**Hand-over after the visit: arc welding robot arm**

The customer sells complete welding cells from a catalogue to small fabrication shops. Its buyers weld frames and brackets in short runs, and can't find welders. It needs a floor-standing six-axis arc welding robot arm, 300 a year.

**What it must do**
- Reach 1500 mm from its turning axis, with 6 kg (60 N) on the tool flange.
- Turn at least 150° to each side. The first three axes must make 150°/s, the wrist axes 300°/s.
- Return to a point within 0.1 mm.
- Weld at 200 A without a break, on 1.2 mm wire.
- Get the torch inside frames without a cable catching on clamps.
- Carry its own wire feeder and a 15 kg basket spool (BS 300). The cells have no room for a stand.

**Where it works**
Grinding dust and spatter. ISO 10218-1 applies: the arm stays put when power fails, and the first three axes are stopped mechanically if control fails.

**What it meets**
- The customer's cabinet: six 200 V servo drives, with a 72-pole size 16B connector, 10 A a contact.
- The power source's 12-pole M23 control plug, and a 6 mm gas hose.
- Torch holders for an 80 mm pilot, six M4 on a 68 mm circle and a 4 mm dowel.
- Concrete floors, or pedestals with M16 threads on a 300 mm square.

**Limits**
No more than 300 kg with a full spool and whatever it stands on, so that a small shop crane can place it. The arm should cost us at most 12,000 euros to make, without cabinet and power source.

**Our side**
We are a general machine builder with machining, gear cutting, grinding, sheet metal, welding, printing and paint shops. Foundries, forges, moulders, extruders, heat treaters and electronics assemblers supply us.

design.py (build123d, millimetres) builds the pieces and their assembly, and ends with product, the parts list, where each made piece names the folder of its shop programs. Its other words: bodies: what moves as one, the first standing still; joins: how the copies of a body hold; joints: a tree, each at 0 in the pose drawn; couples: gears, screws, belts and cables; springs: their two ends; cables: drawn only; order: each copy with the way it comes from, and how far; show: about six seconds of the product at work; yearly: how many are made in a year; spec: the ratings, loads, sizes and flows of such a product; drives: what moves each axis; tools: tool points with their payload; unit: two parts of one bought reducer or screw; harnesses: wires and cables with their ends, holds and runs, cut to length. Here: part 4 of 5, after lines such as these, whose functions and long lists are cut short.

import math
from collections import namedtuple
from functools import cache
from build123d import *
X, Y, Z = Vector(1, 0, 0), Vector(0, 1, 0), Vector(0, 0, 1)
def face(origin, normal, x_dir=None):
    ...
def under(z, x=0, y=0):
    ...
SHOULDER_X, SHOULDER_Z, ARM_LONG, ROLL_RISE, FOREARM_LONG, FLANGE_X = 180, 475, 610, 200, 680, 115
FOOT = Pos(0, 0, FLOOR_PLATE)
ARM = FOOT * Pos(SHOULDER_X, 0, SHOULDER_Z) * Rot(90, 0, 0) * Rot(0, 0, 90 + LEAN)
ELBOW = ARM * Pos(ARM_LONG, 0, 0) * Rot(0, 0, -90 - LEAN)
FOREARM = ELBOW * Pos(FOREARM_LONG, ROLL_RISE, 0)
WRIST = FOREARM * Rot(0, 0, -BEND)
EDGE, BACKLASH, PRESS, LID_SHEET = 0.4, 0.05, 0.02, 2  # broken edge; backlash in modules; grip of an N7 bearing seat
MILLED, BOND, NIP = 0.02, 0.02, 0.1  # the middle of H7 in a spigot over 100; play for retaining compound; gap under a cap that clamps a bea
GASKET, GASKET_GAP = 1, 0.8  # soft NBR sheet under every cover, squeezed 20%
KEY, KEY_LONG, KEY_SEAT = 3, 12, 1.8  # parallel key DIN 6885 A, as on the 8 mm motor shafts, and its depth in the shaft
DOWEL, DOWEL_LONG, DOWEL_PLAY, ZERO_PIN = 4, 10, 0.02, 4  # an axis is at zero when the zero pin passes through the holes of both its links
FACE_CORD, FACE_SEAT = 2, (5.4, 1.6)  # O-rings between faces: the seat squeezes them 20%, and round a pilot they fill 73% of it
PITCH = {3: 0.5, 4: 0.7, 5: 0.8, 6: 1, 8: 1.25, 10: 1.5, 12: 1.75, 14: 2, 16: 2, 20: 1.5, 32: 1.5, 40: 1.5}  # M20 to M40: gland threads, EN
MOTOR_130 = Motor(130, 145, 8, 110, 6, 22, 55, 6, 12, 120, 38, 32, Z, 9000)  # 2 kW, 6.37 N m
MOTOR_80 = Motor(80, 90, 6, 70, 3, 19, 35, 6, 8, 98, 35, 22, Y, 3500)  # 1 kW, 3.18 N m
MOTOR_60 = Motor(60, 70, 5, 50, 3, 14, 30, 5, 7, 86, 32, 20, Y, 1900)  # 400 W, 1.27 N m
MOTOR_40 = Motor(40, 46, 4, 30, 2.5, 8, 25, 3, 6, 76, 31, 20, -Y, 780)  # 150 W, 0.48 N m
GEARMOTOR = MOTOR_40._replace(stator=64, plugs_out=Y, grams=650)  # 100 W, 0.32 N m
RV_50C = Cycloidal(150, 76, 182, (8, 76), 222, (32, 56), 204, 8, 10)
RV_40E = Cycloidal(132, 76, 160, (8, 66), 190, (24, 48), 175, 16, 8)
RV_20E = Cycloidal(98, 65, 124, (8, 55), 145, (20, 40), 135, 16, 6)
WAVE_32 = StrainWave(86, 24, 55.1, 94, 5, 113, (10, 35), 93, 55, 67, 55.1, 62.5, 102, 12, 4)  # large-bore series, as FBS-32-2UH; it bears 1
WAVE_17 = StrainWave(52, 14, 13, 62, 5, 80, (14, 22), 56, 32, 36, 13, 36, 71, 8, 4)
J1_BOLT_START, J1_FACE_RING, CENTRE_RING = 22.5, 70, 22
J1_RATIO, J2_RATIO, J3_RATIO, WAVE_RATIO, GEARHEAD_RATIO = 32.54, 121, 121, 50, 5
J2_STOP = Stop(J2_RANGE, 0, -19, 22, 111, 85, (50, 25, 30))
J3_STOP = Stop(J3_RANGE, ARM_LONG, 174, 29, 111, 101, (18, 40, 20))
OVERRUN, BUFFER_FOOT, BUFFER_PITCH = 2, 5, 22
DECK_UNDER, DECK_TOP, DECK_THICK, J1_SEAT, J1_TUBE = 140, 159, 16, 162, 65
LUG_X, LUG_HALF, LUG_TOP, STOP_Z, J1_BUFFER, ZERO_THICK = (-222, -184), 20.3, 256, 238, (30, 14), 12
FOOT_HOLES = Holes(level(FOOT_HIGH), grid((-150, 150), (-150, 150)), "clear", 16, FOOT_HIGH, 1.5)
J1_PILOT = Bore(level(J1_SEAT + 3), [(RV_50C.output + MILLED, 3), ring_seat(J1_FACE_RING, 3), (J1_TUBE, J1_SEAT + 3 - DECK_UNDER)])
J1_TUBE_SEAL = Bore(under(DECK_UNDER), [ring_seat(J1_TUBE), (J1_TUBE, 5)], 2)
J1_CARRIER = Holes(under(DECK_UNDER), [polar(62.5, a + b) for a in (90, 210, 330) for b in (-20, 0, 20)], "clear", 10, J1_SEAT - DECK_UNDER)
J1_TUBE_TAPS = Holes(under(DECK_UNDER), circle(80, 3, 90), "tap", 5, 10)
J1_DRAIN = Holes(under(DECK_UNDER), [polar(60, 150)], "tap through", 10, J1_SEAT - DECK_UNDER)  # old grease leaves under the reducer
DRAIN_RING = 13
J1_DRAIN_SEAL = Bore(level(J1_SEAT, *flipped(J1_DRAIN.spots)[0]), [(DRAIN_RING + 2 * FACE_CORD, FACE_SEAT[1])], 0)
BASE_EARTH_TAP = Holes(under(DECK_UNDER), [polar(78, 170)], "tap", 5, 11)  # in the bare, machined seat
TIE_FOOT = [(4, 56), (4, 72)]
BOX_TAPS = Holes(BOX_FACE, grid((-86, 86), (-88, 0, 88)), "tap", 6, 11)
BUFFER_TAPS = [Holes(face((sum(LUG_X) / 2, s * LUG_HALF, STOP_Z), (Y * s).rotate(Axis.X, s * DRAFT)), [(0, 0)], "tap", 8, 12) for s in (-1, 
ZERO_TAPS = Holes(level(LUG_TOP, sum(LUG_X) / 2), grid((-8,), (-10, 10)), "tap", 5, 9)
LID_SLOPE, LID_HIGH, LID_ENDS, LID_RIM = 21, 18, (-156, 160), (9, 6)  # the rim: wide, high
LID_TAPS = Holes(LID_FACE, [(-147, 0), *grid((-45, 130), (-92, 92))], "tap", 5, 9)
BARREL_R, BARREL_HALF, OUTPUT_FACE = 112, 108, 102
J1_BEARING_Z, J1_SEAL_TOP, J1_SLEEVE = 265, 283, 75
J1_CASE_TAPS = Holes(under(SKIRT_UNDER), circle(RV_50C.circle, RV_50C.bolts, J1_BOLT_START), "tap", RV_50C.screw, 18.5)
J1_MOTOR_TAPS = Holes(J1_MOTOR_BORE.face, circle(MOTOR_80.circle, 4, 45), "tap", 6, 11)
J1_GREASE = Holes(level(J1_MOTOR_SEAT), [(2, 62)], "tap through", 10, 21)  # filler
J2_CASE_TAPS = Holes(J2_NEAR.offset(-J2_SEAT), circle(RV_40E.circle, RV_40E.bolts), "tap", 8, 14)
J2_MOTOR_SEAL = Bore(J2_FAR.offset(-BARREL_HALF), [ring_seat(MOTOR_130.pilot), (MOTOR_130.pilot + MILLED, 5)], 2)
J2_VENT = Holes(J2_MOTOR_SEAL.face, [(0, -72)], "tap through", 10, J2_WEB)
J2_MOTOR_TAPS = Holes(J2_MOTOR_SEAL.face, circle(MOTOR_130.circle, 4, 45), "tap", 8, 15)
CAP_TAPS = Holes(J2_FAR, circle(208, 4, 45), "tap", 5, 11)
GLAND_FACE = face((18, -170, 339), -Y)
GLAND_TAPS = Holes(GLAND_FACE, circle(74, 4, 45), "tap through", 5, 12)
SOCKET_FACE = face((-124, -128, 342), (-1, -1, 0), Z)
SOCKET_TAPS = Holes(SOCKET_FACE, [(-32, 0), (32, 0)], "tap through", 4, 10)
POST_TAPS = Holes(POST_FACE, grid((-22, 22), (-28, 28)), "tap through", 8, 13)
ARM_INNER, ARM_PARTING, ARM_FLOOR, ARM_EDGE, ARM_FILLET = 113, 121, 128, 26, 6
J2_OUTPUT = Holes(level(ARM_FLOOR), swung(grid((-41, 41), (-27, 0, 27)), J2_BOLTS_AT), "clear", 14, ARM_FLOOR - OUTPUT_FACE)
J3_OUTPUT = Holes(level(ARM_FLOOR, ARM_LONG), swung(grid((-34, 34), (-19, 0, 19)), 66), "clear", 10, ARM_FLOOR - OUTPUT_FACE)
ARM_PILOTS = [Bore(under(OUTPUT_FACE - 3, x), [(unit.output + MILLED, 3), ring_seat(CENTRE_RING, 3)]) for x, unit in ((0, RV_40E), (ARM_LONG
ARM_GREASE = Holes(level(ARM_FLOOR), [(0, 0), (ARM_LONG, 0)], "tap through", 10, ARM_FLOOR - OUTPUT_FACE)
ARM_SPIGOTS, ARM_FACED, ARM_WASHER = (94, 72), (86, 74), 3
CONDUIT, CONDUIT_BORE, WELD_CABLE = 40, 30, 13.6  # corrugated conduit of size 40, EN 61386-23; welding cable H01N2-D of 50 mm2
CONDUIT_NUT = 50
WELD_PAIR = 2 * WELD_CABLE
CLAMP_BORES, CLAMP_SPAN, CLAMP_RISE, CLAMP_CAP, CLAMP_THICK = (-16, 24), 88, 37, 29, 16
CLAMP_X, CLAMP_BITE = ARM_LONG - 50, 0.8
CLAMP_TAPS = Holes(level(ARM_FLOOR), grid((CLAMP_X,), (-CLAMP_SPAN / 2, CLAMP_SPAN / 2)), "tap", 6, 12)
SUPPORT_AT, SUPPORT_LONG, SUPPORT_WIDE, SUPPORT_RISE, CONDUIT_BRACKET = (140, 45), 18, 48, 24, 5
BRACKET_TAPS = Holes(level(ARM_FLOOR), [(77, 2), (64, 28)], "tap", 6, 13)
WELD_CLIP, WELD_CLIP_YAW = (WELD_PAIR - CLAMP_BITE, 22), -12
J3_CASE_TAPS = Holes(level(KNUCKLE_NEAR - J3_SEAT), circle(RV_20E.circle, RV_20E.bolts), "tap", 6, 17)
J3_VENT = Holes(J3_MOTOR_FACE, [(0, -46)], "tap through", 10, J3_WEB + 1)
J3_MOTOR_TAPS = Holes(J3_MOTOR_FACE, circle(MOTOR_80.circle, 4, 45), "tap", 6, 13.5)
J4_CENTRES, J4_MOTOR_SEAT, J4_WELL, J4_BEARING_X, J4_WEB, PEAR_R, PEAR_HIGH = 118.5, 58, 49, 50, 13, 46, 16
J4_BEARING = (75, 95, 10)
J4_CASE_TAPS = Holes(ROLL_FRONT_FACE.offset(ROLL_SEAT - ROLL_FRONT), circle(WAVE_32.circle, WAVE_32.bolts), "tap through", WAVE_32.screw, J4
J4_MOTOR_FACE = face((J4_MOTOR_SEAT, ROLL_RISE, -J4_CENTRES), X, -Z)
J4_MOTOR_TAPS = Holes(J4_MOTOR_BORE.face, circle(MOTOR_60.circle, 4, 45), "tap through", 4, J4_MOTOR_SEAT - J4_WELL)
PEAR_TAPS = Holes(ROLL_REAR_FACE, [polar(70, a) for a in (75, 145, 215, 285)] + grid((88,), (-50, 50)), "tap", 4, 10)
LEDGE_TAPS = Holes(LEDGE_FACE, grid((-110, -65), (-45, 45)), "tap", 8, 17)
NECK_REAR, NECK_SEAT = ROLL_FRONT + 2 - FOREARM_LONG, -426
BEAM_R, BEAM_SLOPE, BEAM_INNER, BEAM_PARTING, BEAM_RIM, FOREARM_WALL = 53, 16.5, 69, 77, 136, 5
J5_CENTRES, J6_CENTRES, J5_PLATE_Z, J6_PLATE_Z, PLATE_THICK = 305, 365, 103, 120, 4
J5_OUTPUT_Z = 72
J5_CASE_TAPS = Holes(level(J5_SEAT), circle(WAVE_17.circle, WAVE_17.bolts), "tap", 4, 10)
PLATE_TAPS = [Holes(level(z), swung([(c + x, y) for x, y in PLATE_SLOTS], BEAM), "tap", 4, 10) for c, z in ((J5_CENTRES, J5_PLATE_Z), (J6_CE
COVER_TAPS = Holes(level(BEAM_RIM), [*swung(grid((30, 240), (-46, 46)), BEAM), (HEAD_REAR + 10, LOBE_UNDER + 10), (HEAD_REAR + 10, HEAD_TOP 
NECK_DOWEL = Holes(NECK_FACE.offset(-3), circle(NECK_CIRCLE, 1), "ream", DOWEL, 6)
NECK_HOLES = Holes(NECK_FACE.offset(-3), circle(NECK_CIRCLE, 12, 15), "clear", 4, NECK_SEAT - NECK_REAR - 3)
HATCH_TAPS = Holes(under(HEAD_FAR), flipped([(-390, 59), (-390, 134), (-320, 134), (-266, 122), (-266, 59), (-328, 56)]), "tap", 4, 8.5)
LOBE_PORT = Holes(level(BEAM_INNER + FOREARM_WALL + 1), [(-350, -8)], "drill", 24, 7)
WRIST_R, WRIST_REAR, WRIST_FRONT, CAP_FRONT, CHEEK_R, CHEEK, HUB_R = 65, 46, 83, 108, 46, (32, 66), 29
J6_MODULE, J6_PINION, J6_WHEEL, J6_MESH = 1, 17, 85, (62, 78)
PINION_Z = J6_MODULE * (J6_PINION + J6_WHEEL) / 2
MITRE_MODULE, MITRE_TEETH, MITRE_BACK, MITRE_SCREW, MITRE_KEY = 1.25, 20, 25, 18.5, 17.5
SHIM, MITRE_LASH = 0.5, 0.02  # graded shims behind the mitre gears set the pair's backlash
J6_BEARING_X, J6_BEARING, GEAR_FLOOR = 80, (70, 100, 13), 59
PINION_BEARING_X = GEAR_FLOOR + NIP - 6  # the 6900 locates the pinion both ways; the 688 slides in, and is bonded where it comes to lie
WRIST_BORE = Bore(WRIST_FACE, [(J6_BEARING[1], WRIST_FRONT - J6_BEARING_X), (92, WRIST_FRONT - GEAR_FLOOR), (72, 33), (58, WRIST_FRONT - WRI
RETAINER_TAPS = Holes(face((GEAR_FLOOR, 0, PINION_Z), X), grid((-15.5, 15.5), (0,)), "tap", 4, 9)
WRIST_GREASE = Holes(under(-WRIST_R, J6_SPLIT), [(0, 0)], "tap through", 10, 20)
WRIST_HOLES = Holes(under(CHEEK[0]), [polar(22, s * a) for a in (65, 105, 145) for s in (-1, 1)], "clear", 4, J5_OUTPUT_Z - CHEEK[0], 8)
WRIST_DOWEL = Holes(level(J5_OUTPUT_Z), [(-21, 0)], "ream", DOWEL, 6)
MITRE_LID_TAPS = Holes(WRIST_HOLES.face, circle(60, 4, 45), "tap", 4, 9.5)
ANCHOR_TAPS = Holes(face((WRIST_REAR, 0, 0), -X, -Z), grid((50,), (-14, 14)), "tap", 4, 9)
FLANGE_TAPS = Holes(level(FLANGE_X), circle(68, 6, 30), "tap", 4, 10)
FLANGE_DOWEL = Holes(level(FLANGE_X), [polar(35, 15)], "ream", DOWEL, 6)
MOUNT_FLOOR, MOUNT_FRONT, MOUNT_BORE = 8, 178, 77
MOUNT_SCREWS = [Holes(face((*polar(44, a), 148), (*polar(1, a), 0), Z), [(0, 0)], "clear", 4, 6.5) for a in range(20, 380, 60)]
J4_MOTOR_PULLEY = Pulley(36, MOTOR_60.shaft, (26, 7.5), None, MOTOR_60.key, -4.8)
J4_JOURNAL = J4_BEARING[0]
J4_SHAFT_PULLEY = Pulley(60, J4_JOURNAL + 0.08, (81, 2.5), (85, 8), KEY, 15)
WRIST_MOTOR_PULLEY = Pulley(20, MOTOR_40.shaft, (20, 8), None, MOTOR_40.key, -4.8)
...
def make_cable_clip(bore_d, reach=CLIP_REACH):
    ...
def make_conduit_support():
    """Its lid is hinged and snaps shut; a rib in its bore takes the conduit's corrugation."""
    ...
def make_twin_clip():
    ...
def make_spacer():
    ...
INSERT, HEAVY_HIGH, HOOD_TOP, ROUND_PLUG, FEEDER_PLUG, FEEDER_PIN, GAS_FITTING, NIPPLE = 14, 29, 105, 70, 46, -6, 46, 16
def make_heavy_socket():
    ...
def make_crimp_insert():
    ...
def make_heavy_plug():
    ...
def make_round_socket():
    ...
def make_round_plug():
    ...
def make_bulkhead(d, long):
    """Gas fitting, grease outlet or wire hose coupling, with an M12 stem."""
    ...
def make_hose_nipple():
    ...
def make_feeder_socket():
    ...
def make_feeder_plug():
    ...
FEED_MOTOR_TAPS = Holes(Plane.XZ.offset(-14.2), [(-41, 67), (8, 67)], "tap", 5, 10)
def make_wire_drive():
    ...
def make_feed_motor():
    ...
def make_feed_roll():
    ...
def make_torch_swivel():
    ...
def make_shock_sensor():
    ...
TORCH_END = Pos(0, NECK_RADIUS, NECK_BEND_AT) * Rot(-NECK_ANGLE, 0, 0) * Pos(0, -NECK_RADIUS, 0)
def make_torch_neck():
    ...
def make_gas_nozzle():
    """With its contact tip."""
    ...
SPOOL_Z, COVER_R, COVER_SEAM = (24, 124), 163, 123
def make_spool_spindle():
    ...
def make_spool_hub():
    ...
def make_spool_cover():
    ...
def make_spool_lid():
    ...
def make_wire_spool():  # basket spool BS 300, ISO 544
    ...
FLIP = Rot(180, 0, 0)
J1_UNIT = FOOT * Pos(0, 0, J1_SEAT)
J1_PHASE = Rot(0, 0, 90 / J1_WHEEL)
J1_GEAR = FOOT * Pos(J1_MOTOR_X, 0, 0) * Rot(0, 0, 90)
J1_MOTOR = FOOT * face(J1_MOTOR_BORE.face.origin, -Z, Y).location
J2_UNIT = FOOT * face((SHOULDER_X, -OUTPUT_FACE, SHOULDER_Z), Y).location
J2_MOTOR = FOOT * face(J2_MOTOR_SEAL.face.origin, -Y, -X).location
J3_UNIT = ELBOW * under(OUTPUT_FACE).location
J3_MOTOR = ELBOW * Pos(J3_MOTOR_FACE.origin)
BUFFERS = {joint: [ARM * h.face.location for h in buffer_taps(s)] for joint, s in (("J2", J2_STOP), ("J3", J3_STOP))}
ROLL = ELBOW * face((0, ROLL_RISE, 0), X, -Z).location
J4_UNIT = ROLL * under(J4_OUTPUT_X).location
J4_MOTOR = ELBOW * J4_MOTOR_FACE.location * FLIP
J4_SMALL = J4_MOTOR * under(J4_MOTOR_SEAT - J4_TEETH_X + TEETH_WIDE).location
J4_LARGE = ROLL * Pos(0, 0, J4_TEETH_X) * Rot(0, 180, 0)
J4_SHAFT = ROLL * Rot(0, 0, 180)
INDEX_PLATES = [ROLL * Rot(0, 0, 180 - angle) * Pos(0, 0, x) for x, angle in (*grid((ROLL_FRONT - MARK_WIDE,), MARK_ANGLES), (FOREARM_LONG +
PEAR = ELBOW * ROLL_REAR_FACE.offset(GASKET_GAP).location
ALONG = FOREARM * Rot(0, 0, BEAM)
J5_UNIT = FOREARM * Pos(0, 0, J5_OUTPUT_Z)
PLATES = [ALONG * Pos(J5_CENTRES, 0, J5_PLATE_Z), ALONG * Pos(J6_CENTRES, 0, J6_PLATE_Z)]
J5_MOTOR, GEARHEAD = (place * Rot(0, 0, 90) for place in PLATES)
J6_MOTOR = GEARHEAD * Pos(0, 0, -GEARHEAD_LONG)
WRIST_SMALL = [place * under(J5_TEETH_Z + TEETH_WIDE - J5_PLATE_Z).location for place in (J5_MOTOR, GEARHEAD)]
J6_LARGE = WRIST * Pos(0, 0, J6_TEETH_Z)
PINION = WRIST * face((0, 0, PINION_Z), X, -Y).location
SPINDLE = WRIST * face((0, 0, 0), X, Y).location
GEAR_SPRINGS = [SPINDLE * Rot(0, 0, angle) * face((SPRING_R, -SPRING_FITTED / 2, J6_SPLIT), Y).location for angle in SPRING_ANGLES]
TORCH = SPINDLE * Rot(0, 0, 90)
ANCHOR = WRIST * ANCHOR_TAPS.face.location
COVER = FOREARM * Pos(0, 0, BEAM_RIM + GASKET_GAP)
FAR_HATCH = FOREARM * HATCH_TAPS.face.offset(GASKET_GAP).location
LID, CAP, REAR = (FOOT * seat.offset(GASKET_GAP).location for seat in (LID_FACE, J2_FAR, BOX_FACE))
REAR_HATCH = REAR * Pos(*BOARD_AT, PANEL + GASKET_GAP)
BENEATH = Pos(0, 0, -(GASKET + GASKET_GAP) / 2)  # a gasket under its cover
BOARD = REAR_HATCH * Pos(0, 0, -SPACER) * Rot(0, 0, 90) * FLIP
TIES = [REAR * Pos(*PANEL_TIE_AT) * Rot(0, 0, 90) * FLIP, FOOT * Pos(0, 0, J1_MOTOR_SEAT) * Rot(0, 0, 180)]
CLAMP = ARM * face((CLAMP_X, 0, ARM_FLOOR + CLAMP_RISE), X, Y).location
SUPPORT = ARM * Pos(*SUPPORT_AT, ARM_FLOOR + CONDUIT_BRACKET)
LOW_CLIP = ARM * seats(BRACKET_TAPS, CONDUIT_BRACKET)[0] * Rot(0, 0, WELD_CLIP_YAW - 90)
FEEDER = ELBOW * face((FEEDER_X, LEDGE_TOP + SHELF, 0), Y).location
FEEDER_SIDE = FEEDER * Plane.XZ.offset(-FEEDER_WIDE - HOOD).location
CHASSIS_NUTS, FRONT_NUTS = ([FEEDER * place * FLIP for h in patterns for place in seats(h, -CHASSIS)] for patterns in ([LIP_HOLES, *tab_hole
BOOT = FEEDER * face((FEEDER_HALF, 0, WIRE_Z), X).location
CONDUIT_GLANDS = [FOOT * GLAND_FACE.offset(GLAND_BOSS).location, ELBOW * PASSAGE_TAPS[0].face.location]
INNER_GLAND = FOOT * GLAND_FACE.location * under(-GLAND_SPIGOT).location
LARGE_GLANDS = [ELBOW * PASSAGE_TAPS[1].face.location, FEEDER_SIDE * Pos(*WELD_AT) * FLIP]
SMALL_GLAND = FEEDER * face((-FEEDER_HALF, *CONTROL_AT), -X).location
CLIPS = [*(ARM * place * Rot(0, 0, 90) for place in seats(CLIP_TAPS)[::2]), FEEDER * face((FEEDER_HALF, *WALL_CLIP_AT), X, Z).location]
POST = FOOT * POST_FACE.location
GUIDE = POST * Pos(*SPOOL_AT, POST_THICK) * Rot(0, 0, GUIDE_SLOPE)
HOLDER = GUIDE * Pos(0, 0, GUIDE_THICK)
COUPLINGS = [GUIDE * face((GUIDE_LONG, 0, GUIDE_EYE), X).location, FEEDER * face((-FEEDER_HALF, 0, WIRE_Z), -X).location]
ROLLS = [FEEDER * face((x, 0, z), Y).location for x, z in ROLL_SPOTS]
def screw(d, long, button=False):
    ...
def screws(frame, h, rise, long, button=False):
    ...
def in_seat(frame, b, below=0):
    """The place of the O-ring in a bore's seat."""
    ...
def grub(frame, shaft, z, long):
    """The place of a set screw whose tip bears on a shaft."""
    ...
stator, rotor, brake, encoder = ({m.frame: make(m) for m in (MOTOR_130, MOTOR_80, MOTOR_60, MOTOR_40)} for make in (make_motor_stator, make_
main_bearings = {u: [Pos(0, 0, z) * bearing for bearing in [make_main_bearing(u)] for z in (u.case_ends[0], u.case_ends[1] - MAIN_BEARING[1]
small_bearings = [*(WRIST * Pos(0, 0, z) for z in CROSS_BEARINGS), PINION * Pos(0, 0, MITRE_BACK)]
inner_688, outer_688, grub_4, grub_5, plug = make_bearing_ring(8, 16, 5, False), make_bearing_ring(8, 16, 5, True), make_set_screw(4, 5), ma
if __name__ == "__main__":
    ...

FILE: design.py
    tie_bracket, motor_plate, small_pulley = make_tie_bracket(), make_motor_plate(), make_pulley(WRIST_MOTOR_PULLEY)
    floor_bolt, floor_washer, spool_bolt, buffer, spacer = make_hex_bolt(16, 45, 24, 10), make_ring(17, 30, 3), make_hex_bolt(8, 25, 13, 5.3), make_buffer(*J1_BUFFER, 8, 10), make_spacer()
    mitre, clip, coupling, stem_nut = make_mitre_gear(), make_cable_clip(CLIP_BORE), make_bulkhead(24, 56), make_nut(12, 18, 6)
    conduit_gland, cable_gland, washer = make_gland(32, CONDUIT_NUT, 30, CONDUIT), make_gland(32, 38, 26, ARM_BUNDLE), make_ring(6.4, 12, 1.6)
    small_washer, clinch_nut, centre_ring = make_ring(4.3, 9, 0.8), make_clinch_nut(), make_o_ring(CENTRE_RING)
    key, shim, dowel, index_plate = make_key(), make_ring(8.1, 10.5, SHIM), make_ring(0, DOWEL, DOWEL_LONG), make_index_plate()
    j2_washer, j3_washer, j2_buffer, j3_buffer = make_ring(15, 26, ARM_WASHER), make_ring(10.5, 18, ARM_WASHER), make_block_buffer(J2_STOP), make_block_buffer(J3_STOP)
    gear_spring, pulley_flange, flat_4, flat_5 = make_gear_spring(), make_pulley_flange(), make_flat_screw(4, 10), make_flat_screw(5, 12)
    assembly = Compound(children=[
        make_floor_plate(),  # Floor plate-1
        FOOT * make_base(),  # Base-1
        *[FOOT * place * floor_washer for place in seats(FOOT_HOLES, -FOOT_HOLES.sink)],  # Floor washer
        *[FOOT * place * floor_bolt for place in seats(FOOT_HOLES, 3 - FOOT_HOLES.sink)],  # Floor bolt
        *[FOOT * h.face.location * buffer for h in BUFFER_TAPS],  # Stop buffer
        FOOT * ZERO_TAPS.face.location * make_zero_block(),  # Zero block-1
        *screws(FOOT, ZERO_TAPS, ZERO_THICK, 20),  # Zero block screw
        FOOT * make_j1_cable_tube(),  # J1 cable tube-1
        in_seat(FOOT, J1_TUBE_SEAL) * make_o_ring(J1_TUBE),  # J1 tube O-ring-1
        in_seat(FOOT, J1_PILOT, 3) * make_o_ring(J1_FACE_RING),  # J1 face O-ring-1
        *screws(FOOT, J1_TUBE_TAPS, 5, 12),  # J1 tube screw
        in_seat(FOOT, J1_DRAIN_SEAL) * make_o_ring(DRAIN_RING),  # J1 drain O-ring-1
        FOOT * seats(J1_DRAIN)[0] * make_hose_nipple(),  # Drain nipple-1
        FOOT * seats(BASE_EARTH_TAP, 1)[0] * screw(5, 10),  # Base earth screw-1
        *[place * tie_bracket for place in TIES],  # Tie bracket
        *[place * Pos(x, y, TIE_THICK) * screw(5, 10) for place in TIES for x, y in TIE_FOOT],  # Tie bracket screw
        REAR * BENEATH * make_gasket("Connector plate"),  # Connector plate gasket-1
        REAR * make_connector_plate(),  # Connector plate-1
        *screws(FOOT, BOX_TAPS, GASKET_GAP + PANEL, 12),  # Connector plate screw
        REAR * Pos(*HEAVY_AT, PANEL) * make_heavy_socket(),  # Main socket-1
        REAR * Pos(*HEAVY_AT, PANEL) * make_crimp_insert(),  # Crimp insert-1
        *screws(REAR, PANEL_TAPS[0], 4, 8),  # Main socket screw
        REAR * Pos(*HEAVY_AT, PANEL) * make_heavy_plug(),  # Main plug-1
        REAR * Pos(*ROUND_AT, PANEL) * make_round_socket(),  # Control socket-1
        *screws(REAR, PANEL_TAPS[1], 3, 8),  # Control socket screw
        REAR * Pos(*ROUND_AT, PANEL) * make_round_plug(),  # Control plug-1
        REAR * Pos(*GAS_AT, PANEL) * make_bulkhead(18, GAS_FITTING),  # Gas fitting-1
        REAR * Pos(*DRAIN_AT, PANEL) * make_bulkhead(17, 20),  # Grease outlet-1
        REAR * Pos(*EARTH_AT, PANEL) * screw(5, 12),  # Earth stud-1
        REAR * Pos(*EARTH_AT, -1) * FLIP * make_nut(5, 8, 4.7),  # Earth nut-1
        *[place * stem_nut for place in (REAR * Pos(*GAS_AT) * FLIP, COUPLINGS[0] * under(-GUIDE_THICK).location, COUPLINGS[1] * under(-CHASSIS).location, REAR * Pos(*DRAIN_AT) * FLIP)],  # Stem nut
        REAR_HATCH * BENEATH * make_gasket("Battery hatch"),  # Battery hatch gasket-1
        REAR_HATCH * make_battery_hatch(),  # Battery hatch-1
        *screws(REAR, PANEL_TAPS[2], GASKET_GAP + HATCH, 8, True),  # Battery hatch screw
        *[BOARD * Pos(x, y, -SPACER) * spacer for x, y in BOARD_SPOTS],  # Board spacer
        BOARD * make_battery_board(),  # Battery board-1
        *[BOARD * Pos(x, y, BOARD_THICK) * screw(3, 6) for x, y in BOARD_SPOTS],  # Board screw

        J1_UNIT * make_cycloidal_output(RV_50C),  # J1 carrier-1
        J1_UNIT * make_cycloidal_case(RV_50C),  # J1 reducer case-1
        *[J1_UNIT * bearing for bearing in main_bearings[RV_50C]],  # J1 main bearing
        J1_UNIT * J1_PHASE * make_j1_sleeve(),  # J1 input sleeve-1
        J1_UNIT * Pos(0, 0, o_ring_z(RV_50C)) * make_o_ring(RV_50C.case - 4, SEAL_CORD),  # J1 O-ring-1
        FOOT * J1_PHASE * make_j1_wheel(),  # J1 centre gear-1
        *screws(FOOT * J1_PHASE, J1_WHEEL_HOLES, -J1_WHEEL_HOLES.sink, 16),  # Centre gear screw
        FOOT * Pos(0, 0, J1_BEARING_Z) * make_bearing_ring(J1_SLEEVE, 95, 10, False),  # Sleeve bearing inner-1
        FOOT * Pos(0, 0, J1_BEARING_Z) * make_bearing_ring(J1_SLEEVE, 95, 10, True),  # Sleeve bearing outer-1
        FOOT * under(J1_SEAL_TOP).location * make_lip_seal(J1_TUBE, 80, 7),  # J1 lip seal-1
        *screws(FOOT, J1_CASE_TAPS, 24, 40),  # J1 case bolt
        *screws(FOOT, J1_CARRIER, 0, 40),  # J1 carrier bolt
        FOOT * make_turret(),  # Turret-1
        *[place * stator[80] for place in (J1_MOTOR, J3_MOTOR)],  # Motor 80 stator
        *[place * rotor[80] for place in (J1_MOTOR, J3_MOTOR)],  # Motor 80 rotor
        *[place * brake[80] for place in (J1_MOTOR, J3_MOTOR)],  # Motor 80 brake
        *[place * encoder[80] for place in (J1_MOTOR, J3_MOTOR)],  # Motor 80 encoder
        J1_GEAR * make_j1_pinion(),  # J1 pinion-1
        *[place * grub_5 for place in (grub(J1_GEAR, MOTOR_80.shaft, J1_PINION_SCREW.face.origin.Z, 6), *(grub(at, m.shaft, input_screw(m).face.origin.Z, 6) for at, m in ((J2_MOTOR, MOTOR_130), (J3_MOTOR, MOTOR_80))))],  # Pinion set screw
        *screws(FOOT, J1_MOTOR_TAPS, MOTOR_80.flange, 16),  # J1 motor screw
        *[place * plug for place in (frame * seat for frame, h in ((FOOT, J1_GREASE), (FOOT, J2_VENT), (ARM, ARM_GREASE), (ELBOW, J3_VENT), (WRIST, WRIST_GREASE)) for seat in seats(h))],  # Grease plug
        in_seat(FOOT, J2_MOTOR_SEAL) * make_o_ring(MOTOR_130.pilot),  # Motor 130 O-ring-1
        *[in_seat(ARM, pilot, 3) * centre_ring for pilot in ARM_PILOTS],  # Arm O-ring
        LID * BENEATH * make_gasket("Turret lid"),  # Turret lid gasket-1
        LID * make_turret_lid(),  # Turret lid-1
        *screws(FOOT, LID_TAPS, GASKET_GAP + LID_RIM[1] - LID_HOLES.sink, 12),  # Turret lid screw
        FOOT * GLAND_FACE.location * make_gland_flange(),  # Gland flange-1
        *[FOOT * place * flat_5 for place in seats(GLAND_TAPS, GLAND_RIM)],  # Gland flange screw
        *[place * conduit_gland for place in CONDUIT_GLANDS],  # Conduit gland
        CONDUIT_GLANDS[1] * make_twin_clip(),  # Twin clip-1
        FOOT * SOCKET_FACE.location * make_feeder_socket(),  # Feeder socket-1
        *screws(FOOT, SOCKET_TAPS, 4, 10),  # Feeder socket screw
        FOOT * SOCKET_FACE.location * Pos(FEEDER_PIN, 0) * make_feeder_plug(),  # Feeder plug-1

        J2_UNIT * make_cycloidal_case(RV_40E),  # J2 reducer case-1
        *[J2_UNIT * bearing for bearing in main_bearings[RV_40E]],  # J2 main bearing
        ARM * under(OUTPUT_FACE).location * make_cycloidal_output(RV_40E, MOTOR_130),  # J2 carrier-1
        J2_MOTOR * make_input_gear(MOTOR_130, 92),  # J2 input gear-1
        J2_UNIT * Pos(0, 0, o_ring_z(RV_40E)) * make_o_ring(RV_40E.case - 4, SEAL_CORD),  # J2 O-ring-1
        *screws(FOOT, J2_CASE_TAPS, RV_40E.flange_ends[1] - RV_40E.flange_ends[0], 35),  # J2 case bolt
        J2_MOTOR * stator[130],  # Motor 130 stator-1
        J2_MOTOR * rotor[130],  # Motor 130 rotor-1
        J2_MOTOR * brake[130],  # Motor 130 brake-1
        J2_MOTOR * encoder[130],  # Motor 130 encoder-1
        *screws(FOOT, J2_MOTOR_TAPS, MOTOR_130.flange, 25),  # J2 motor screw
        CAP * BENEATH * make_gasket("Shoulder cap"),  # Shoulder cap gasket-1
        CAP * make_shoulder_cap(),  # Shoulder cap-1
        *screws(FOOT, CAP_TAPS, GASKET_GAP + CAP_EAR, 16),  # Shoulder cap screw
        ARM * make_lower_arm(),  # Lower arm-1
        *[place * j2_buffer for place in BUFFERS["J2"]],  # J2 buffer
        *[place * j3_buffer for place in BUFFERS["J3"]],  # J3 buffer
        *[copy for s in (J2_STOP, J3_STOP) for h in buffer_taps(s) for copy in screws(ARM, h, BUFFER_FOOT, 14)],  # Buffer screw
        *[ARM * place * j2_washer for place in seats(J2_OUTPUT)],  # J2 arm washer
        *screws(ARM, J2_OUTPUT, ARM_WASHER, 50),  # J2 arm bolt
        *[ARM * place * j3_washer for place in seats(J3_OUTPUT)],  # J3 arm washer
        *screws(ARM, J3_OUTPUT, ARM_WASHER, 45),  # J3 arm bolt
        ARM * Pos(0, 0, ARM_FLOOR) * make_conduit_bracket(),  # Conduit bracket-1
        SUPPORT * make_conduit_support(),  # Conduit support-1
        *[SUPPORT * place * flat_5 for place in seats(SUPPORT_TAPS, CONDUIT_BRACKET)],  # Conduit support screw
        LOW_CLIP * make_cable_clip(*WELD_CLIP),  # Weld cable clip-1
        *[ARM * place * Pos(0, 0, rise) * screw(6, 16) for place, rise in zip(seats(BRACKET_TAPS, CONDUIT_BRACKET), (2, 0))],  # Conduit bracket screw
        CLAMP * Pos(0, 0, -CLAMP_THICK / 2) * make_clamp_half(CLAMP_RISE),  # Conduit saddle-1
        CLAMP * under(CLAMP_THICK / 2).location * make_clamp_half(CLAMP_CAP),  # Conduit strap-1
        ARM * Pos(CLAMP_X, 0, ARM_FLOOR + CLAMP_RISE + CLAMP_CAP) * make_clamp_plate(),  # Clamp plate-1
        *screws(ARM, CLAMP_TAPS, CLAMP_RISE + CLAMP_CAP + CLAMP_PLATE, 80),  # Conduit clamp screw
        *[place * clip for place in CLIPS[:-1]],  # Cable clip
        CLIPS[-1] * make_cable_clip(WRIST_BUNDLE),  # Wrist cable clip-1
        *[place * Pos(0, 0, 2) * screw(6, 12) for place in CLIPS],  # Clip screw
        CLIPS[-1] * under(-CHASSIS).location * make_nut(6, 10, 5.2),  # Clip nut-1

        ELBOW * make_elbow_housing(),  # Elbow housing-1
        J3_UNIT * make_cycloidal_case(RV_20E),  # J3 reducer case-1
        *[J3_UNIT * bearing for bearing in main_bearings[RV_20E]],  # J3 main bearing
        ARM * under(OUTPUT_FACE, ARM_LONG).location * make_cycloidal_output(RV_20E, MOTOR_80),  # J3 carrier-1
        J3_MOTOR * make_input_gear(MOTOR_80, 78),  # J3 input gear-1
        J3_UNIT * Pos(0, 0, o_ring_z(RV_20E)) * make_o_ring(RV_20E.case - 4, SEAL_CORD),  # J3 O-ring-1
        *screws(ELBOW, J3_CASE_TAPS, RV_20E.flange_ends[1] - RV_20E.flange_ends[0], 35),  # J3 case bolt
        *screws(ELBOW, J3_MOTOR_TAPS, MOTOR_80.flange, 20),  # J3 motor screw
        *[place * cable_gland for place in (LARGE_GLANDS[0], INNER_GLAND)],  # Cable gland M32

        J4_UNIT * make_wave_case(WAVE_32),  # J4 circular spline-1
        J4_UNIT * make_wave_bearing(WAVE_32),  # J4 output bearing-1
        J4_UNIT * make_flexspline(WAVE_32),  # J4 flexspline-1
        J4_UNIT * make_wave_generator(WAVE_32),  # J4 wave generator-1
        *screws(ELBOW, J4_CASE_TAPS, WAVE_32.flange_ends[1] - WAVE_32.flange_ends[0], 35),  # J4 case screw
        J4_SHAFT * make_j4_shaft(),  # J4 hollow shaft-1
        *[ROLL * under(J4_HUB_X - J4_SHAFT_HOLES.depth, x, y).location * screw(3, 12) for x, y in J4_HUB_SPOTS],  # J4 shaft screw
        ROLL * Pos(0, 0, J4_BEARING_X) * make_bearing_ring(*J4_BEARING, False),  # J4 shaft bearing inner-1
        ROLL * Pos(0, 0, J4_BEARING_X) * make_bearing_ring(*J4_BEARING, True),  # J4 shaft bearing outer-1
        J4_LARGE * make_pulley(J4_SHAFT_PULLEY),  # J4 shaft pulley-1
        J4_SMALL * make_pulley(J4_MOTOR_PULLEY),  # J4 motor pulley-1
        ROLL * under(J4_TEETH_X).location * make_belt(J4_SHAFT_PULLEY, J4_MOTOR_PULLEY, J4_CENTRES),  # J4 belt-1
        J4_MOTOR * stator[60],  # Motor 60 stator-1
        J4_MOTOR * rotor[60],  # Motor 60 rotor-1
        J4_MOTOR * brake[60],  # Motor 60 brake-1
        J4_MOTOR * encoder[60],  # Motor 60 encoder-1
        *[ELBOW * place * small_washer for place in seats(J4_MOTOR_TAPS._replace(face=J4_MOTOR_FACE), MOTOR_60.flange)],  # J4 motor washer
        *screws(ELBOW, J4_MOTOR_TAPS._replace(face=J4_MOTOR_FACE), MOTOR_60.flange + 0.8, 16),  # J4 motor screw
        PEAR * BENEATH * make_gasket("J4 cover"),  # J4 cover gasket-1
        PEAR * make_belt_cover(),  # J4 rear cover-1
        *screws(ELBOW, PEAR_TAPS, GASKET_GAP + PEAR_HIGH - PEAR_HOLES.sink, 16),  # J4 cover screw
        PEAR * Pos(0, 0, PEAR_HIGH) * make_guide_bush(),  # Guide bush-1
        PEAR * under(PEAR_HIGH + BUSH_SEAT).location * make_j4_cable_tube(),  # J4 cable tube-1
        PEAR * under(PEAR_HIGH + BUSH_SEAT - J4_TUBE_LONG).location * make_tube_end_bush(),  # Tube end bush-1
        *screws(PEAR, GUIDE_TAPS, BUSH_RIM, 10, True),  # Guide bush screw
        *[grub(*place, 5) * grub_4 for place in (
            (J4_SMALL, MOTOR_60.shaft, J4_MOTOR_PULLEY.screw_z), (J4_LARGE, J4_JOURNAL - BOND, J4_SHAFT_PULLEY.screw_z), *((at, MOTOR_40.shaft, WRIST_MOTOR_PULLEY.screw_z) for at in WRIST_SMALL),
            (WRIST, 8 - BOND, PINION_Z + MITRE_SCREW), (J6_LARGE, 8 - BOND, J6_PULLEY.screw_z), (PINION, 8 - BOND, MITRE_SCREW))],  # Hub set screw
        *[frame * seat_floor(*seat).location * key for frame, seat in ((J4_SHAFT, J4_KEY), (WRIST, CROSS_KEYS[0]), (WRIST, CROSS_KEYS[1]), (PINION, PINION_KEY))],  # Key
        *[place * index_plate for place in INDEX_PLATES],  # Index plate

        FOREARM * make_forearm(),  # Forearm-1
        ROLL * Pos(0, 0, J4_OUTPUT_X + NIP) * make_tube_bush(),  # J4 tube bush-1
        *screws(FOREARM, NECK_HOLES._replace(face=face((NECK_SEAT, 0, 0), X)), 0, 20),  # Forearm bolt
        COVER * BENEATH * make_gasket("Forearm cover"),  # Forearm cover gasket-1
        COVER * make_forearm_cover(),  # Forearm cover-1
        *screws(FOREARM, COVER_TAPS, GASKET_GAP + COVER_EAR, 14),  # Forearm cover screw
        FAR_HATCH * BENEATH * make_gasket("Forearm hatch"),  # Forearm hatch gasket-1
        FAR_HATCH * make_forearm_hatch(),  # Forearm hatch-1
        *screws(FOREARM, HATCH_TAPS, GASKET_GAP + LID_SHEET, 10, True),  # Hatch screw

        FOREARM * seats(LOBE_PORT)[0] * make_grommet(WRIST_BUNDLE, LOBE_PORT.size, FOREARM_WALL + 1),  # Grommet-1
        J5_UNIT * make_wave_case(WAVE_17),  # J5 circular spline-1
        J5_UNIT * make_wave_bearing(WAVE_17),  # J5 output bearing-1
        WRIST * Pos(0, 0, J5_OUTPUT_Z) * make_flexspline(WAVE_17),  # J5 flexspline-1
        J5_UNIT * make_wave_generator(WAVE_17),  # J5 wave generator-1
        *screws(FOREARM, J5_CASE_TAPS, 8, 16),  # J5 case screw
        FOREARM * Pos(0, 0, J5_TEETH_Z) * make_pulley(J5_PULLEY),  # J5 pulley-1
        *screws(FOREARM * Pos(0, 0, J5_TEETH_Z), pulley_screws(J5_PULLEY), -pulley_screws(J5_PULLEY).sink, 16),  # J5 pulley screw
        *[place * motor_plate for place in PLATES],  # Motor plate
        *[copy for taps in PLATE_TAPS for copy in screws(FOREARM, taps, PLATE_THICK, 12)],  # Motor plate screw
        J5_MOTOR * stator[40],  # Motor 40 stator-1
        J5_MOTOR * rotor[40],  # Motor 40 rotor-1
        J5_MOTOR * brake[40],  # Motor 40 brake-1
        J5_MOTOR * encoder[40],  # Motor 40 encoder-1
        *[PLATES[0] * under(-MOTOR_40.flange, x, y).location * screw(4, 10) for x, y in MOTOR_PLATE_TAPS.spots],  # J5 motor screw
        J6_MOTOR * make_motor_stator(GEARMOTOR),  # Gearmotor stator-1
        J6_MOTOR * make_motor_rotor(GEARMOTOR),  # Gearmotor rotor-1
        J6_MOTOR * make_motor_brake(GEARMOTOR),  # Gearmotor brake-1
        J6_MOTOR * make_motor_encoder(GEARMOTOR),  # Gearmotor encoder-1
        GEARHEAD * make_gearhead(),  # Gearhead-1
        GEARHEAD * make_gearhead_shaft(),  # Gearhead shaft-1
        *[GEARHEAD * place * flat_4 for place in seats(GEARHEAD_TAPS, PLATE_THICK)],  # Gearhead screw
        *[place * small_pulley for place in WRIST_SMALL],  # Wrist motor pulley
        *[place * pulley_flange for place in WRIST_SMALL],  # Pulley flange
        ALONG * Pos(0, 0, J5_TEETH_Z) * make_belt(J5_PULLEY, WRIST_MOTOR_PULLEY, J5_CENTRES),  # J5 belt-1
        ALONG * Pos(0, 0, J6_TEETH_Z) * make_belt(J6_PULLEY, WRIST_MOTOR_PULLEY, J6_CENTRES),  # J6 belt-1
        J6_LARGE * make_pulley(J6_PULLEY),  # J6 pulley-1
        WRIST * make_cross_shaft(),  # Cross shaft-1
        *[place * inner_688 for place in small_bearings],  # Bearing 688 inner
        *[place * outer_688 for place in small_bearings],  # Bearing 688 outer
        *[place * mitre for place in (WRIST * Pos(0, 0, PINION_Z), PINION)],  # Mitre gear
        *[place * shim for place in (WRIST * Pos(0, 0, CROSS_BEARINGS[0] - SHIM), WRIST * Pos(0, 0, CROSS_BEARINGS[1] + 5), PINION * Pos(0, 0, MITRE_BACK - SHIM))],  # Shim

        WRIST * make_wrist_housing(),  # Wrist housing-1
        WRIST * WRIST_HOLES.face.location * make_mitre_lid(),  # Mitre lid-1
        *screws(WRIST, MITRE_LID_TAPS, LID_SHEET, 10, True),  # Mitre lid screw
        *screws(WRIST, WRIST_HOLES, -WRIST_HOLES.sink, 40),  # Wrist screw
        PINION * make_j6_pinion(),  # J6 pinion-1
        PINION * Pos(0, 0, CIRCLIP_GROOVE[1]) * make_circlip(),  # Circlip-1
        WRIST * RETAINER_TAPS.face.offset(NIP).location * make_bearing_retainer(),  # Bearing retainer-1
        *screws(WRIST, RETAINER_TAPS, NIP + LID_SHEET, 10, True),  # Retainer screw
        PINION * Pos(0, 0, PINION_BEARING_X) * make_bearing_ring(10, 22, 6, False),  # Bearing 6900 inner-1
        PINION * Pos(0, 0, PINION_BEARING_X) * make_bearing_ring(10, 22, 6, True),  # Bearing 6900 outer-1
        SPINDLE * make_j6_spindle(),  # J6 gear spindle-1
        SPINDLE * make_split_ring(),  # J6 split gear-1
        *[place * gear_spring for place in GEAR_SPRINGS],  # Gear spring
        SPINDLE * under(J6_MESH[0]).location * make_snap_ring(),  # Snap ring-1
        SPINDLE * Pos(0, 0, J6_BEARING_X) * make_bearing_ring(*J6_BEARING, False),  # J6 bearing inner-1
        SPINDLE * Pos(0, 0, J6_BEARING_X) * make_bearing_ring(*J6_BEARING, True),  # J6 bearing outer-1
        SPINDLE * Pos(0, 0, WRIST_FRONT - WRIST_BORE.steps[2][1]) * make_lip_seal(SPINDLE_TRACK, 72, 8),  # J6 rear seal-1
        SPINDLE * under(FRONT_SEAL_X + 9).location * make_lip_seal(FLANGE_TRACK[0], 100, 9),  # J6 front seal-1
        TORCH * make_bearing_cap(),  # Bearing cap-1
        *screws(TORCH, BEARING_CAP_HOLES, 0, 35),  # Bearing cap screw
        SPINDLE * make_tool_flange(),  # Tool flange-1
        *screws(SPINDLE, FLANGE_HOLES, -FLANGE_HOLES.sink, 25),  # Tool flange screw
        *[frame * seats(h, -DOWEL_LONG / 2)[0] * dowel for frame, h in ((SPINDLE, FLANGE_DOWEL), (FOREARM, NECK_DOWEL), (WRIST, WRIST_DOWEL))],  # Flange dowel
        SPINDLE * make_torch_mount(),  # Torch mount-1
        *screws(SPINDLE, FLANGE_TAPS, MOUNT_FLOOR, 16),  # Torch mount screw
        SPINDLE * make_shock_sensor(),  # Torch body-1
        SPINDLE * make_torch_swivel(),  # Torch swivel-1
        ANCHOR * make_swivel_anchor(),  # Swivel anchor-1
        *screws(WRIST, ANCHOR_TAPS, LID_SHEET, 8, True),  # Swivel anchor screw
        *[copy for h in MOUNT_SCREWS for copy in screws(SPINDLE, h, 0, 12, True)],  # Torch body screw
        TORCH * make_torch_neck(),  # Torch neck-1
        TORCH * TORCH_END * make_gas_nozzle(),  # Gas nozzle-1

        FEEDER * Pos(0, 0, -SHELF) * make_feeder_shelf(),  # Feeder shelf-1
        *screws(ELBOW, LEDGE_TAPS, SHELF, 25),  # Shelf bolt
        FEEDER * make_feeder_chassis(),  # Feeder chassis-1
        FEEDER * make_feeder_front(),  # Feeder front-1
        FEEDER * make_feeder_hood(),  # Feeder hood-1
        FEEDER_SIDE * make_feeder_side(),  # Feeder side-1
        *[place * clinch_nut for place in CHASSIS_NUTS],  # Chassis nut
        *[place * clinch_nut for place in FRONT_NUTS],  # Front nut
        BOOT * make_torch_boot(),  # Torch boot-1
        *[FEEDER * place * screw(4, 6, True) for place in seats(LIP_HOLES, CHASSIS)],  # Feeder front screw
        *[FEEDER * face((x, FEEDER_WIDE + HOOD, z), Y).location * screw(4, 6, True) for x, z in SIDE_SPOTS],  # Feeder side screw
        *[FEEDER * face((x, s * (FEEDER_WIDE + HOOD), z), Y * s).location * screw(4, 6, True) for s, spots in ((-1, HOOD_SPOTS), (1, HOOD_SPOTS[1::2])) for x, z in spots],  # Feeder hood screw
        FEEDER * Pos(0, 0, CHASSIS) * make_insulator(),  # Insulator-1
        *[FEEDER * place * washer for place in seats(INSULATOR_HOLES[0], CHASSIS)],  # Insulator washer
        *screws(FEEDER, INSULATOR_HOLES[0], CHASSIS + 1.6, 30),  # Insulator screw
        FEEDER * make_wire_drive(),  # Wire drive-1
        FEEDER * make_feed_motor(),  # Feed motor-1
        *screws(FEEDER, FEED_MOTOR_TAPS, 8, 16),  # Feed motor screw
        ROLLS[0] * make_feed_roll(),  # Rear drive roll-1
        ROLLS[1] * make_feed_roll(),  # Rear pressure roll-1
        ROLLS[2] * make_feed_roll(),  # Front drive roll-1
        ROLLS[3] * make_feed_roll(),  # Front pressure roll-1
        *screws(FEEDER, INSULATOR_HOLES[1], CHASSIS + 6, 16),  # Wire drive screw
        LARGE_GLANDS[1] * make_gland(40, 46, 28, WELD_PAIR),  # Weld cable gland-1
        LARGE_GLANDS[1] * under(-HOOD).location * make_nut(40, 46, 7),  # Gland nut M40-1
        FEEDER_SIDE * Pos(*GAS_PIPE_AT) * FLIP * make_grommet(6.5, GAS_HOLE, HOOD),  # Gas hose grommet-1
        SMALL_GLAND * make_gland(20, 24, 22, CLIP_BORE),  # Cable gland M20-1
        SMALL_GLAND * under(-CHASSIS).location * make_nut(20, 24, 5),  # Gland nut M20-1
        *[place * coupling for place in COUPLINGS],  # Hose coupling
        POST * make_spool_post(),  # Spool post-1
        *screws(FOOT, POST_TAPS, POST_THICK, 20),  # Spool post bolt
        GUIDE * make_guide_arm(),  # Guide arm-1
        *[GUIDE * under(-POST_THICK, x, y).location * spool_bolt for x, y in SPOOL_SPOTS],  # Spool holder bolt
        HOLDER * make_spool_spindle(),  # Spool spindle-1
        HOLDER * make_spool_hub(),  # Spool hub-1
        HOLDER * make_spool_cover(),  # Spool cover-1
        HOLDER * make_wire_spool(),  # Wire spool-1
        HOLDER * Pos(0, 0, SPOOL_Z[1]) * make_nut(48, 70, 12),  # Spool nut-1
        HOLDER * make_spool_lid(),  # Spool lid-1
    ])


# ================================================================ the product
def many(name, last, first=1):
    return [f"{name}-{k}" for k in range(first, last + 1)]


def one(*names):
    return [f"{name}-1" for name in names]


def point(frame, *at):
    return [round(v, 3) for v in (frame * Pos(*at or (0, 0, 0))).position]


def way(frame, direction=Z):
    return [round(v, 6) for v in ((frame * Pos(direction)).position - frame.position).normalized()]


def made(material, finish, *names):
    return {name: {"folder": name.lower().replace(" ", "_"), "material": material, "finish": finish} for name in names}


def unit(title, finish="steel", material="steel", **extra):
    return {"bought": title, "finish": finish, "material": material, **extra}


def tapped(*patterns):
    return [{"male": False, "d": h.size, "pitch": PITCH[h.size], "from": point(place), "to": point(place, 0, 0, -h.depth)} for h in patterns for place in seats(h)]


def thread(male, d, z0, z1, pitch=None, x=0):
    return [{"male": male, "d": d, "pitch": pitch or PITCH[d], "from": [x, 0, z0], "to": [x, 0, z1]}]


def servo(name, title, m, in_grease=False):
    title += f" with {'shaft oil seal, ' if in_grease else ''}24 V brake and 17-bit multi-turn absolute encoder"
    return {f"{name} stator": unit(title, "black paint", grams=round(0.6 * m.grams)), f"{name} rotor": unit(title, grams=round(0.2 * m.grams)),
            f"{name} brake": unit(title, "black paint", grams=round(0.16 * m.grams)), f"{name} encoder": unit(title, "black plastic", grams=round(0.04 * m.grams))}


def cycloidal(joint, title, u, grams, input_name, input_grams, input_taps):
    title += " with angular-contact main bearings and output seal"
    return {f"{joint} reducer case": unit(title, grams=round(0.33 * grams)), f"{joint} main bearing": unit(title, grams=round(0.025 * grams)), f"{joint} carrier": unit(title, grams=round(0.62 * grams), threads=tapped(OUTPUT_TAPS[u])),
            f"{joint} {input_name}": unit(title, grams=input_grams, threads=tapped(input_taps)), f"{joint} O-ring": {"bought": f"ORING {u.case - 4}x{SEAL_CORD}"}}


def strain_wave(joint, kind, u, grams):
    title = f"{kind}, bore {u.bore}, ratio {WAVE_RATIO}, sealed, with crossed-roller bearing"
    return {f"{joint} circular spline": unit(title, grams=round(0.43 * grams)), f"{joint} output bearing": unit(title, grams=round(0.04 * grams)),
            f"{joint} flexspline": unit(title, grams=round(0.31 * grams), threads=tapped(OUTPUT_TAPS[u])), f"{joint} wave generator": unit(title, grams=round(0.22 * grams), threads=tapped(HUB_TAPS[u]))}


def bearing(name, title, grams=None):
    return {f"{name} {ring_name}": unit(title, grams=grams / 2) if grams else {"bought": title} for ring_name in ("inner", "outer")}


def fixed(motor, k=1):
    return [f"{motor} {part}-{k}" for part in ("stator", "brake", "encoder")]


def whole(motor, k=1):
    return fixed(motor, k) + [f"{motor} rotor-{k}"]


def rings(name, k=1):
    return [f"{name} inner-{k}", f"{name} outer-{k}"]


def hinge(name, on, moves, frame, direction=Z, **more):
    return {"name": name, "type": "hinge", "on": on, "moves": moves, "at": point(frame), "axis": way(frame, direction), **more}


def pose(seconds, *angles, **more):
    return {"move": {f"J{k}": angle for k, angle in enumerate(angles, 1)}, "seconds": seconds, **more}


def put(copies, frame=None, travel=60, direction=Z):
    copies = [copies] if isinstance(copies, str) else copies
    return {"put": copies, "from": way(frame, direction), "travel": travel} if frame else {"put": copies}


def clinched(name, places):
    return [put(f"{name}-{k}", place, 10) for k, place in enumerate(places, 1)]


def group(name, frame, travel, direction, *steps):
    return [{"group": name, "steps": list(steps)}, put("@" + name, frame, travel, direction)]


def buffered(joint, first):
    return [put(copies, place, 35) for k, place in enumerate(BUFFERS[joint]) for copies in (f"{joint} buffer-{k + 1}", many("Buffer screw", first + 2 * k + 1, first + 2 * k))]


def flanged(k):
    return group(f"motor pulley {k}", FOREARM, 60, Z, put(f"Wrist motor pulley-{k}"), put(f"Pulley flange-{k}", FOREARM, 20, -Z))


GREEN, PALE, BLACK = "#8cc85f paint", "#d8d6cf paint", "black paint"
STANDARD = {
    "ISO4017 M16x45": ["Floor bolt"], "ISO7089 M16": ["Floor washer"], "ISO4017 M8x25": ["Spool holder bolt"], "ISO4035 M12": ["Stem nut"], "ISO4032 M6": ["Clip nut"], "ISO4032 M5": ["Earth nut"], "ISO2338 4x10": ["Flange dowel"],
    "ISO7089 M4": ["J4 motor washer"], "CLINCH M4": ["Chassis nut", "Front nut"], "ISO4026 M4x5": ["Hub set screw"], "ISO4026 M5x6": ["Pinion set screw"], "ISO4026 M10x10": ["Grease plug"],
    "ISO4762 M3x6": ["Board screw"], "ISO4762 M3x8": ["Control socket screw"], "ISO4762 M3x12": ["J4 shaft screw"], "ISO4762 M3x16": ["J5 pulley screw"], "ISO4762 M4x8": ["Main socket screw"], "ISO4762 M4x10": ["Feeder socket screw", "J5 motor screw"],
    "ISO4762 M4x12": ["Motor plate screw"], "ISO4762 M4x14": ["Forearm cover screw", "Buffer screw"], "ISO4762 M4x16": ["J4 motor screw", "J4 cover screw", "J5 case screw", "Torch mount screw"],
    "ISO4762 M4x20": ["Forearm bolt"], "ISO4762 M4x25": ["Tool flange screw"], "ISO4762 M4x35": ["J4 case screw"], "ISO4762 M4x40": ["Wrist screw"],
    "ISO4762 M5x10": ["Tie bracket screw", "Base earth screw"], "ISO4762 M5x12": ["J1 tube screw", "Earth stud", "Turret lid screw"], "ISO4762 M5x16": ["Centre gear screw", "Shoulder cap screw", "Wire drive screw", "Feed motor screw"],
    "ISO4762 M5x20": ["Zero block screw"], "ISO4762 M5x35": ["Bearing cap screw"],
    "ISO4762 M6x12": ["Connector plate screw", "Clip screw"], "ISO4762 M6x16": ["J1 motor screw", "Conduit bracket screw"], "ISO4762 M6x20": ["J3 motor screw"], "ISO7089 M6": ["Insulator washer"], "ISO4762 M6x30": ["Insulator screw"],
    "ISO4762 M6x35": ["J3 case bolt"], "ISO4762 M6x80": ["Conduit clamp screw"], "ISO4762 M8x20": ["Spool post bolt"], "ISO4762 M8x25": ["J2 motor screw", "Shelf bolt"], "ISO4762 M8x35": ["J2 case bolt"],
    "ISO4762 M10x40": ["J1 case bolt", "J1 carrier bolt"], "ISO4762 M10x45": ["J3 arm bolt"], "ISO4762 M14x50": ["J2 arm bolt"],
    "ISO7380 M4x6": ["Feeder front screw", "Feeder side screw", "Feeder hood screw"], "ISO7380 M4x8": ["Battery hatch screw", "Swivel anchor screw"],
    "ISO7380 M4x10": ["Guide bush screw", "Hatch screw", "Mitre lid screw", "Retainer screw"], "ISO7380 M4x12": ["Torch body screw"], "ISO10642 M4x10": ["Gearhead screw"], "ISO10642 M5x12": ["Gland flange screw", "Conduit support screw"]}
HEADS = {**dict.fromkeys(("J2 arm bolt", "J3 arm bolt", "Forearm cover screw", "Gland flange screw", "Turret lid screw", "Bearing cap screw", "Hatch screw", "Guide bush screw", "Mitre lid screw"), GREEN),
         **dict.fromkeys(("Spool holder bolt", "Feeder hood screw", "Feeder side screw", "Feeder front screw"), "zinc steel")}
J6_GEARMOTOR = f"planetary gearbox {GEARHEAD_RATIO}:1, 5 arcmin, on AC servo motor 200 V 100 W 0.32 N m"
GEARHEAD_NAME = servo("", J6_GEARMOTOR, GEARMOTOR)[" rotor"]["bought"]
TORCH_NAME, DRIVE_NAME, HOLDER_NAME = "air-cooled robot MIG torch 350 A for hollow wrists, with endless swivel, shock mount and insulating flange", "four-roll wire drive with 24 V 60 W gearmotor and gas valve", "spool holder with friction brake and clear cover"
FEED_ROLLS = ("Rear drive roll", "Rear pressure roll", "Front drive roll", "Front pressure roll")
MAIN_SET = "heavy-duty connector set size 16B with a crimp insert of 72 poles and earth, 250 V 10 A: bulkhead housing with locking levers, and hood"
GASKETS = [f"{cover} gasket" for cover in ("Connector plate", "Battery hatch", "Turret lid", "Shoulder cap", "J4 cover", "Forearm cover", "Forearm hatch")]
PIECES = {
    **made("cast iron", GREEN, "Base", "Turret"),
    **made("aluminium A356", GREEN, "Lower arm", "Elbow housing", "Forearm", "Wrist housing"),  # the foundry heat-treats these to T6
    **made("aluminium A356", GREEN, "Turret lid", "Shoulder cap", "J4 rear cover", "Forearm cover"),
    **made("aluminium 6061-T6", GREEN, "Gland flange", "Bearing cap", "Guide bush"),
    **made("aluminium 5052-H32", GREEN, "Forearm hatch"),
    **made("mild steel S235", GREEN, "Mitre lid", "Swivel anchor", "Conduit bracket"),
    **made("aluminium 6061-T6", "aluminium", "J4 shaft pulley", "J4 motor pulley", "Wrist motor pulley", "Pulley flange", "J5 pulley", "J6 pulley", "J4 cable tube"),
    **made("aluminium 7075-T6", "aluminium", "J4 hollow shaft"),
    **made("aluminium 6061-T6", BLACK, "Torch mount"),
    **made("aluminium 6061-T6", PALE, "Feeder shelf"),
    **made("case-hardening steel 16MnCr5", "steel", "J1 centre gear", "J1 pinion"),
    **made("alloy steel 42CrMo4", "blackened steel", "J6 pinion", "J6 gear spindle", "J6 split gear", "Cross shaft", "Tool flange"),
    **made("steel C45", "blackened steel", "J1 cable tube"),
    **made("spring steel", "steel", "Gear spring"),
    **made("stainless steel 304", "stainless steel", "Index plate"),
    **made("rubber NBR", "black rubber", *GASKETS),
    **made("mild steel S235", BLACK, "Floor plate", "Connector plate", "Battery hatch", "Spool post", "Guide arm", "Zero block", "Clamp plate"),
    **made("mild steel S235", "zinc steel", "Tie bracket", "Motor plate", "Bearing retainer"),
    **made("steel DC01", PALE, "Feeder chassis", "Feeder front", "Feeder hood", "Feeder side"),
    **made("acetal (POM)", "black plastic", "Conduit saddle", "Conduit strap", "Insulator", "J4 tube bush"),
    **made("FR4", "green", "Battery board"),
    **{name: {"bought": size, **({"finish": HEADS[name]} if name in HEADS else {})} for size, names in STANDARD.items() for name in names},
    **servo("Motor 130", "AC servo motor 200 V 2 kW 6.37 N m", MOTOR_130, in_grease=True), **servo("Motor 80", "AC servo motor IP65 200 V 1 kW 3.18 N m", MOTOR_80, in_grease=True),
    **servo("Motor 60", "AC servo motor IP65 200 V 400 W 1.27 N m", MOTOR_60), **servo("Motor 40", "AC servo motor 200 V 150 W 0.48 N m", MOTOR_40), **servo("Gearmotor", J6_GEARMOTOR, GEARMOTOR),
    "Gearhead": unit(GEARHEAD_NAME, grams=260, threads=tapped(GEARHEAD_TAPS)), "Gearhead shaft": unit(GEARHEAD_NAME, grams=50),
    **cycloidal("J1", f"hollow cycloidal reducer size 50C, ratio {J1_RATIO},", RV_50C, 14000, "input sleeve", 900, SLEEVE_TAPS),
    **cycloidal("J2", f"cycloidal reducer size 40E, ratio {J2_RATIO},", RV_40E, 9300, "input gear", 300, input_screw(MOTOR_130)),
    **cycloidal("J3", f"cycloidal reducer size 20E, ratio {J3_RATIO},", RV_20E, 4700, "input gear", 210, input_screw(MOTOR_80)),
    **strain_wave("J4", "large-bore strain wave reducer size 32 (FBS-32-2UH)", WAVE_32, 2200), **strain_wave("J5", "hollow strain wave reducer size 17", WAVE_17, 700),
    **bearing("Sleeve bearing", "thin-section ball bearing 6815, 75 x 95 x 10", 150), **bearing("J4 shaft bearing", "thin-section ball bearing 6815-2RZ, 75 x 95 x 10", 150),
    **bearing("J6 bearing", "crossed-roller bearing 7013, 70 x 100 x 13", 350), **bearing("Bearing 688", "BEARING 688"), **bearing("Bearing 6900", "BEARING 6900"),
    **{name: unit(f"radial lip seal DIN 3760 {size} NBR", "black rubber", "rubber NBR", grams=20) for name, size in (("J1 lip seal", "65 x 80 x 7"), ("J6 rear seal", "56 x 72 x 8"), ("J6 front seal", "85 x 100 x 9"))},
    **{f"{name} O-ring": {"bought": f"ORING {d}x{FACE_CORD}"} for name, d in (("J1 tube", J1_TUBE), ("J1 face", J1_FACE_RING), ("J1 drain", DRAIN_RING), ("Motor 130", MOTOR_130.pilot), ("Arm", CENTRE_RING))},
    "Torch boot": unit(f"sleeve grommet for a {TORCH_HOLE} mm hole and a {TORCH_CABLE} mm cable", "black rubber", "rubber CR", grams=12), "Tube end bush": unit("ribbed edge bush for a tube of 50 bore", "black rubber", "TPU", grams=4),
    **{f"{joint} belt": unit(f"toothed belt HTD {long}-5M-9", "black rubber", "rubber CR", grams=long // 30) for joint, long in (("J4", 480), ("J5", 740), ("J6", 860))},
    "Mitre gear": unit("mitre gear of a matched pair, module 1.25, 20 teeth, hardened and ground, bore 8 H7 with keyway", grams=28, threads=tapped(MITRE_TAP._replace(depth=4))),
    "Stop buffer": unit("polyurethane buffer 30 x 14 with M8 stud", "black rubber", "TPU", grams=20, threads=thread(True, 8, 0, -10)),
    **{f"{joint} buffer": unit("polyurethane block {} x {} x {}, 95 Shore A, with two counterbored holes and steel bushes".format(*s.buffer), "black rubber", "TPU", grams=grams) for joint, s, grams in (("J2", J2_STOP, 44), ("J3", J3_STOP, 17))},
    "Snap ring": unit(f"snap ring SW {SPLIT_SEAT} for shafts", "blackened steel", "spring steel", grams=5, flexible=True),
    "Key": unit(f"parallel key DIN 6885 A {KEY} x {KEY} x {KEY_LONG}", grams=0.8), "Shim": unit("shim ring 8 x 10.5, graded 0.3 to 0.7 in steps of 0.02", grams=0.2), "Circlip": unit("circlip DIN 471 10 x 1", "blackened steel", "spring steel", grams=0.4, flexible=True),
    "J2 arm washer": unit("hardened washer 15 x 26 x 3, 45 HRC", GREEN, grams=8), "J3 arm washer": unit("hardened washer 10.5 x 18 x 3, 45 HRC", GREEN, grams=4),
    "Drain nipple": unit("hose nipple M10 for 8 mm hose", "brass", "brass", grams=14, threads=thread(True, 10, 0, -8)),
    "Grease outlet": unit("bulkhead fitting M12 for 8 mm hose, with relief valve", "brass", "brass", grams=40, threads=thread(True, 12, 0, -16)),
    "Main socket": unit(MAIN_SET, "zinc steel", "aluminium", grams=130), "Crimp insert": unit(MAIN_SET, "grey plastic", "PC", grams=130), "Main plug": unit(MAIN_SET, "#9a9a98 paint", "aluminium", grams=380),
    "Control socket": unit("M23 flange connector, 12 poles", "chrome", "brass", grams=50, threads=thread(True, 23, 7, 16, 1)),
    "Control plug": unit("M23 plug, 12 poles, of the power source's control cable", "chrome", "brass", grams=90, threads=thread(False, 23, 9, 16, 1)),
    "Feeder socket": unit("M23 flange connector, 12 poles, plastic", "black plastic", "PA6", grams=30, threads=thread(True, 23, 8, 16, 1, FEEDER_PIN)),
    "Feeder plug": unit("M23 cable plug, 12 poles, with coupling nut", "black plastic", "PA6", grams=20, threads=thread(False, 23, 9, 16, 1)),
    "Gas fitting": unit("bulkhead gas coupling M12 for 6 mm hose", "chrome", "brass", grams=60, threads=thread(True, 12, 0, -16)),
    "Hose coupling": unit("insulating wire conduit quick coupling M12", "black plastic", "PA6", grams=25, threads=thread(True, 12, 0, -16)),
    "Board spacer": unit("hexagon spacer M3 x 10, male-female", "brass", "brass", grams=2, threads=thread(True, 3, 0, -HATCH) + thread(False, 3, SPACER, SPACER - 7)),
    "Weld cable gland": unit("cable gland M40 x 1.5 with an insert for two cables of 11 to 14", "black plastic", "PA6", grams=45, threads=thread(True, 40, 0, -11)),
    "Conduit gland": unit(f"divisible swivel conduit gland M32 x 1.5 for conduit of size {CONDUIT}", "black plastic", "PA6", grams=30, threads=thread(True, 32, 0, -11)),
    **{f"Cable gland M{d}": unit(title, "black plastic", "PA6", grams=d, threads=thread(True, d, 0, -11)) for d, title in ((20, "cable gland M20 x 1.5"), (32, "divisible cable gland M32 x 1.5 with a slit nine-hole insert"))},
    **{f"Gland nut M{d}": unit(f"gland lock nut M{d} x 1.5", "black plastic", "PA6", grams=4, threads=thread(False, d, 0, high)) for d, high in ((20, 5), (40, 7))},
    "Twin clip": unit(f"twin cable clip {CONDUIT_NUT - 2} and 10, hinged", "black plastic", "PA6", grams=6),
    "Conduit support": unit(f"hinged support for corrugated conduit {CONDUIT}, with two M5 inserts", "black plastic", "PA6", grams=25, threads=tapped(SUPPORT_TAPS)),
    "Weld cable clip": unit("rubber-lined P-clip 26, DIN 3016", "zinc steel", grams=16),
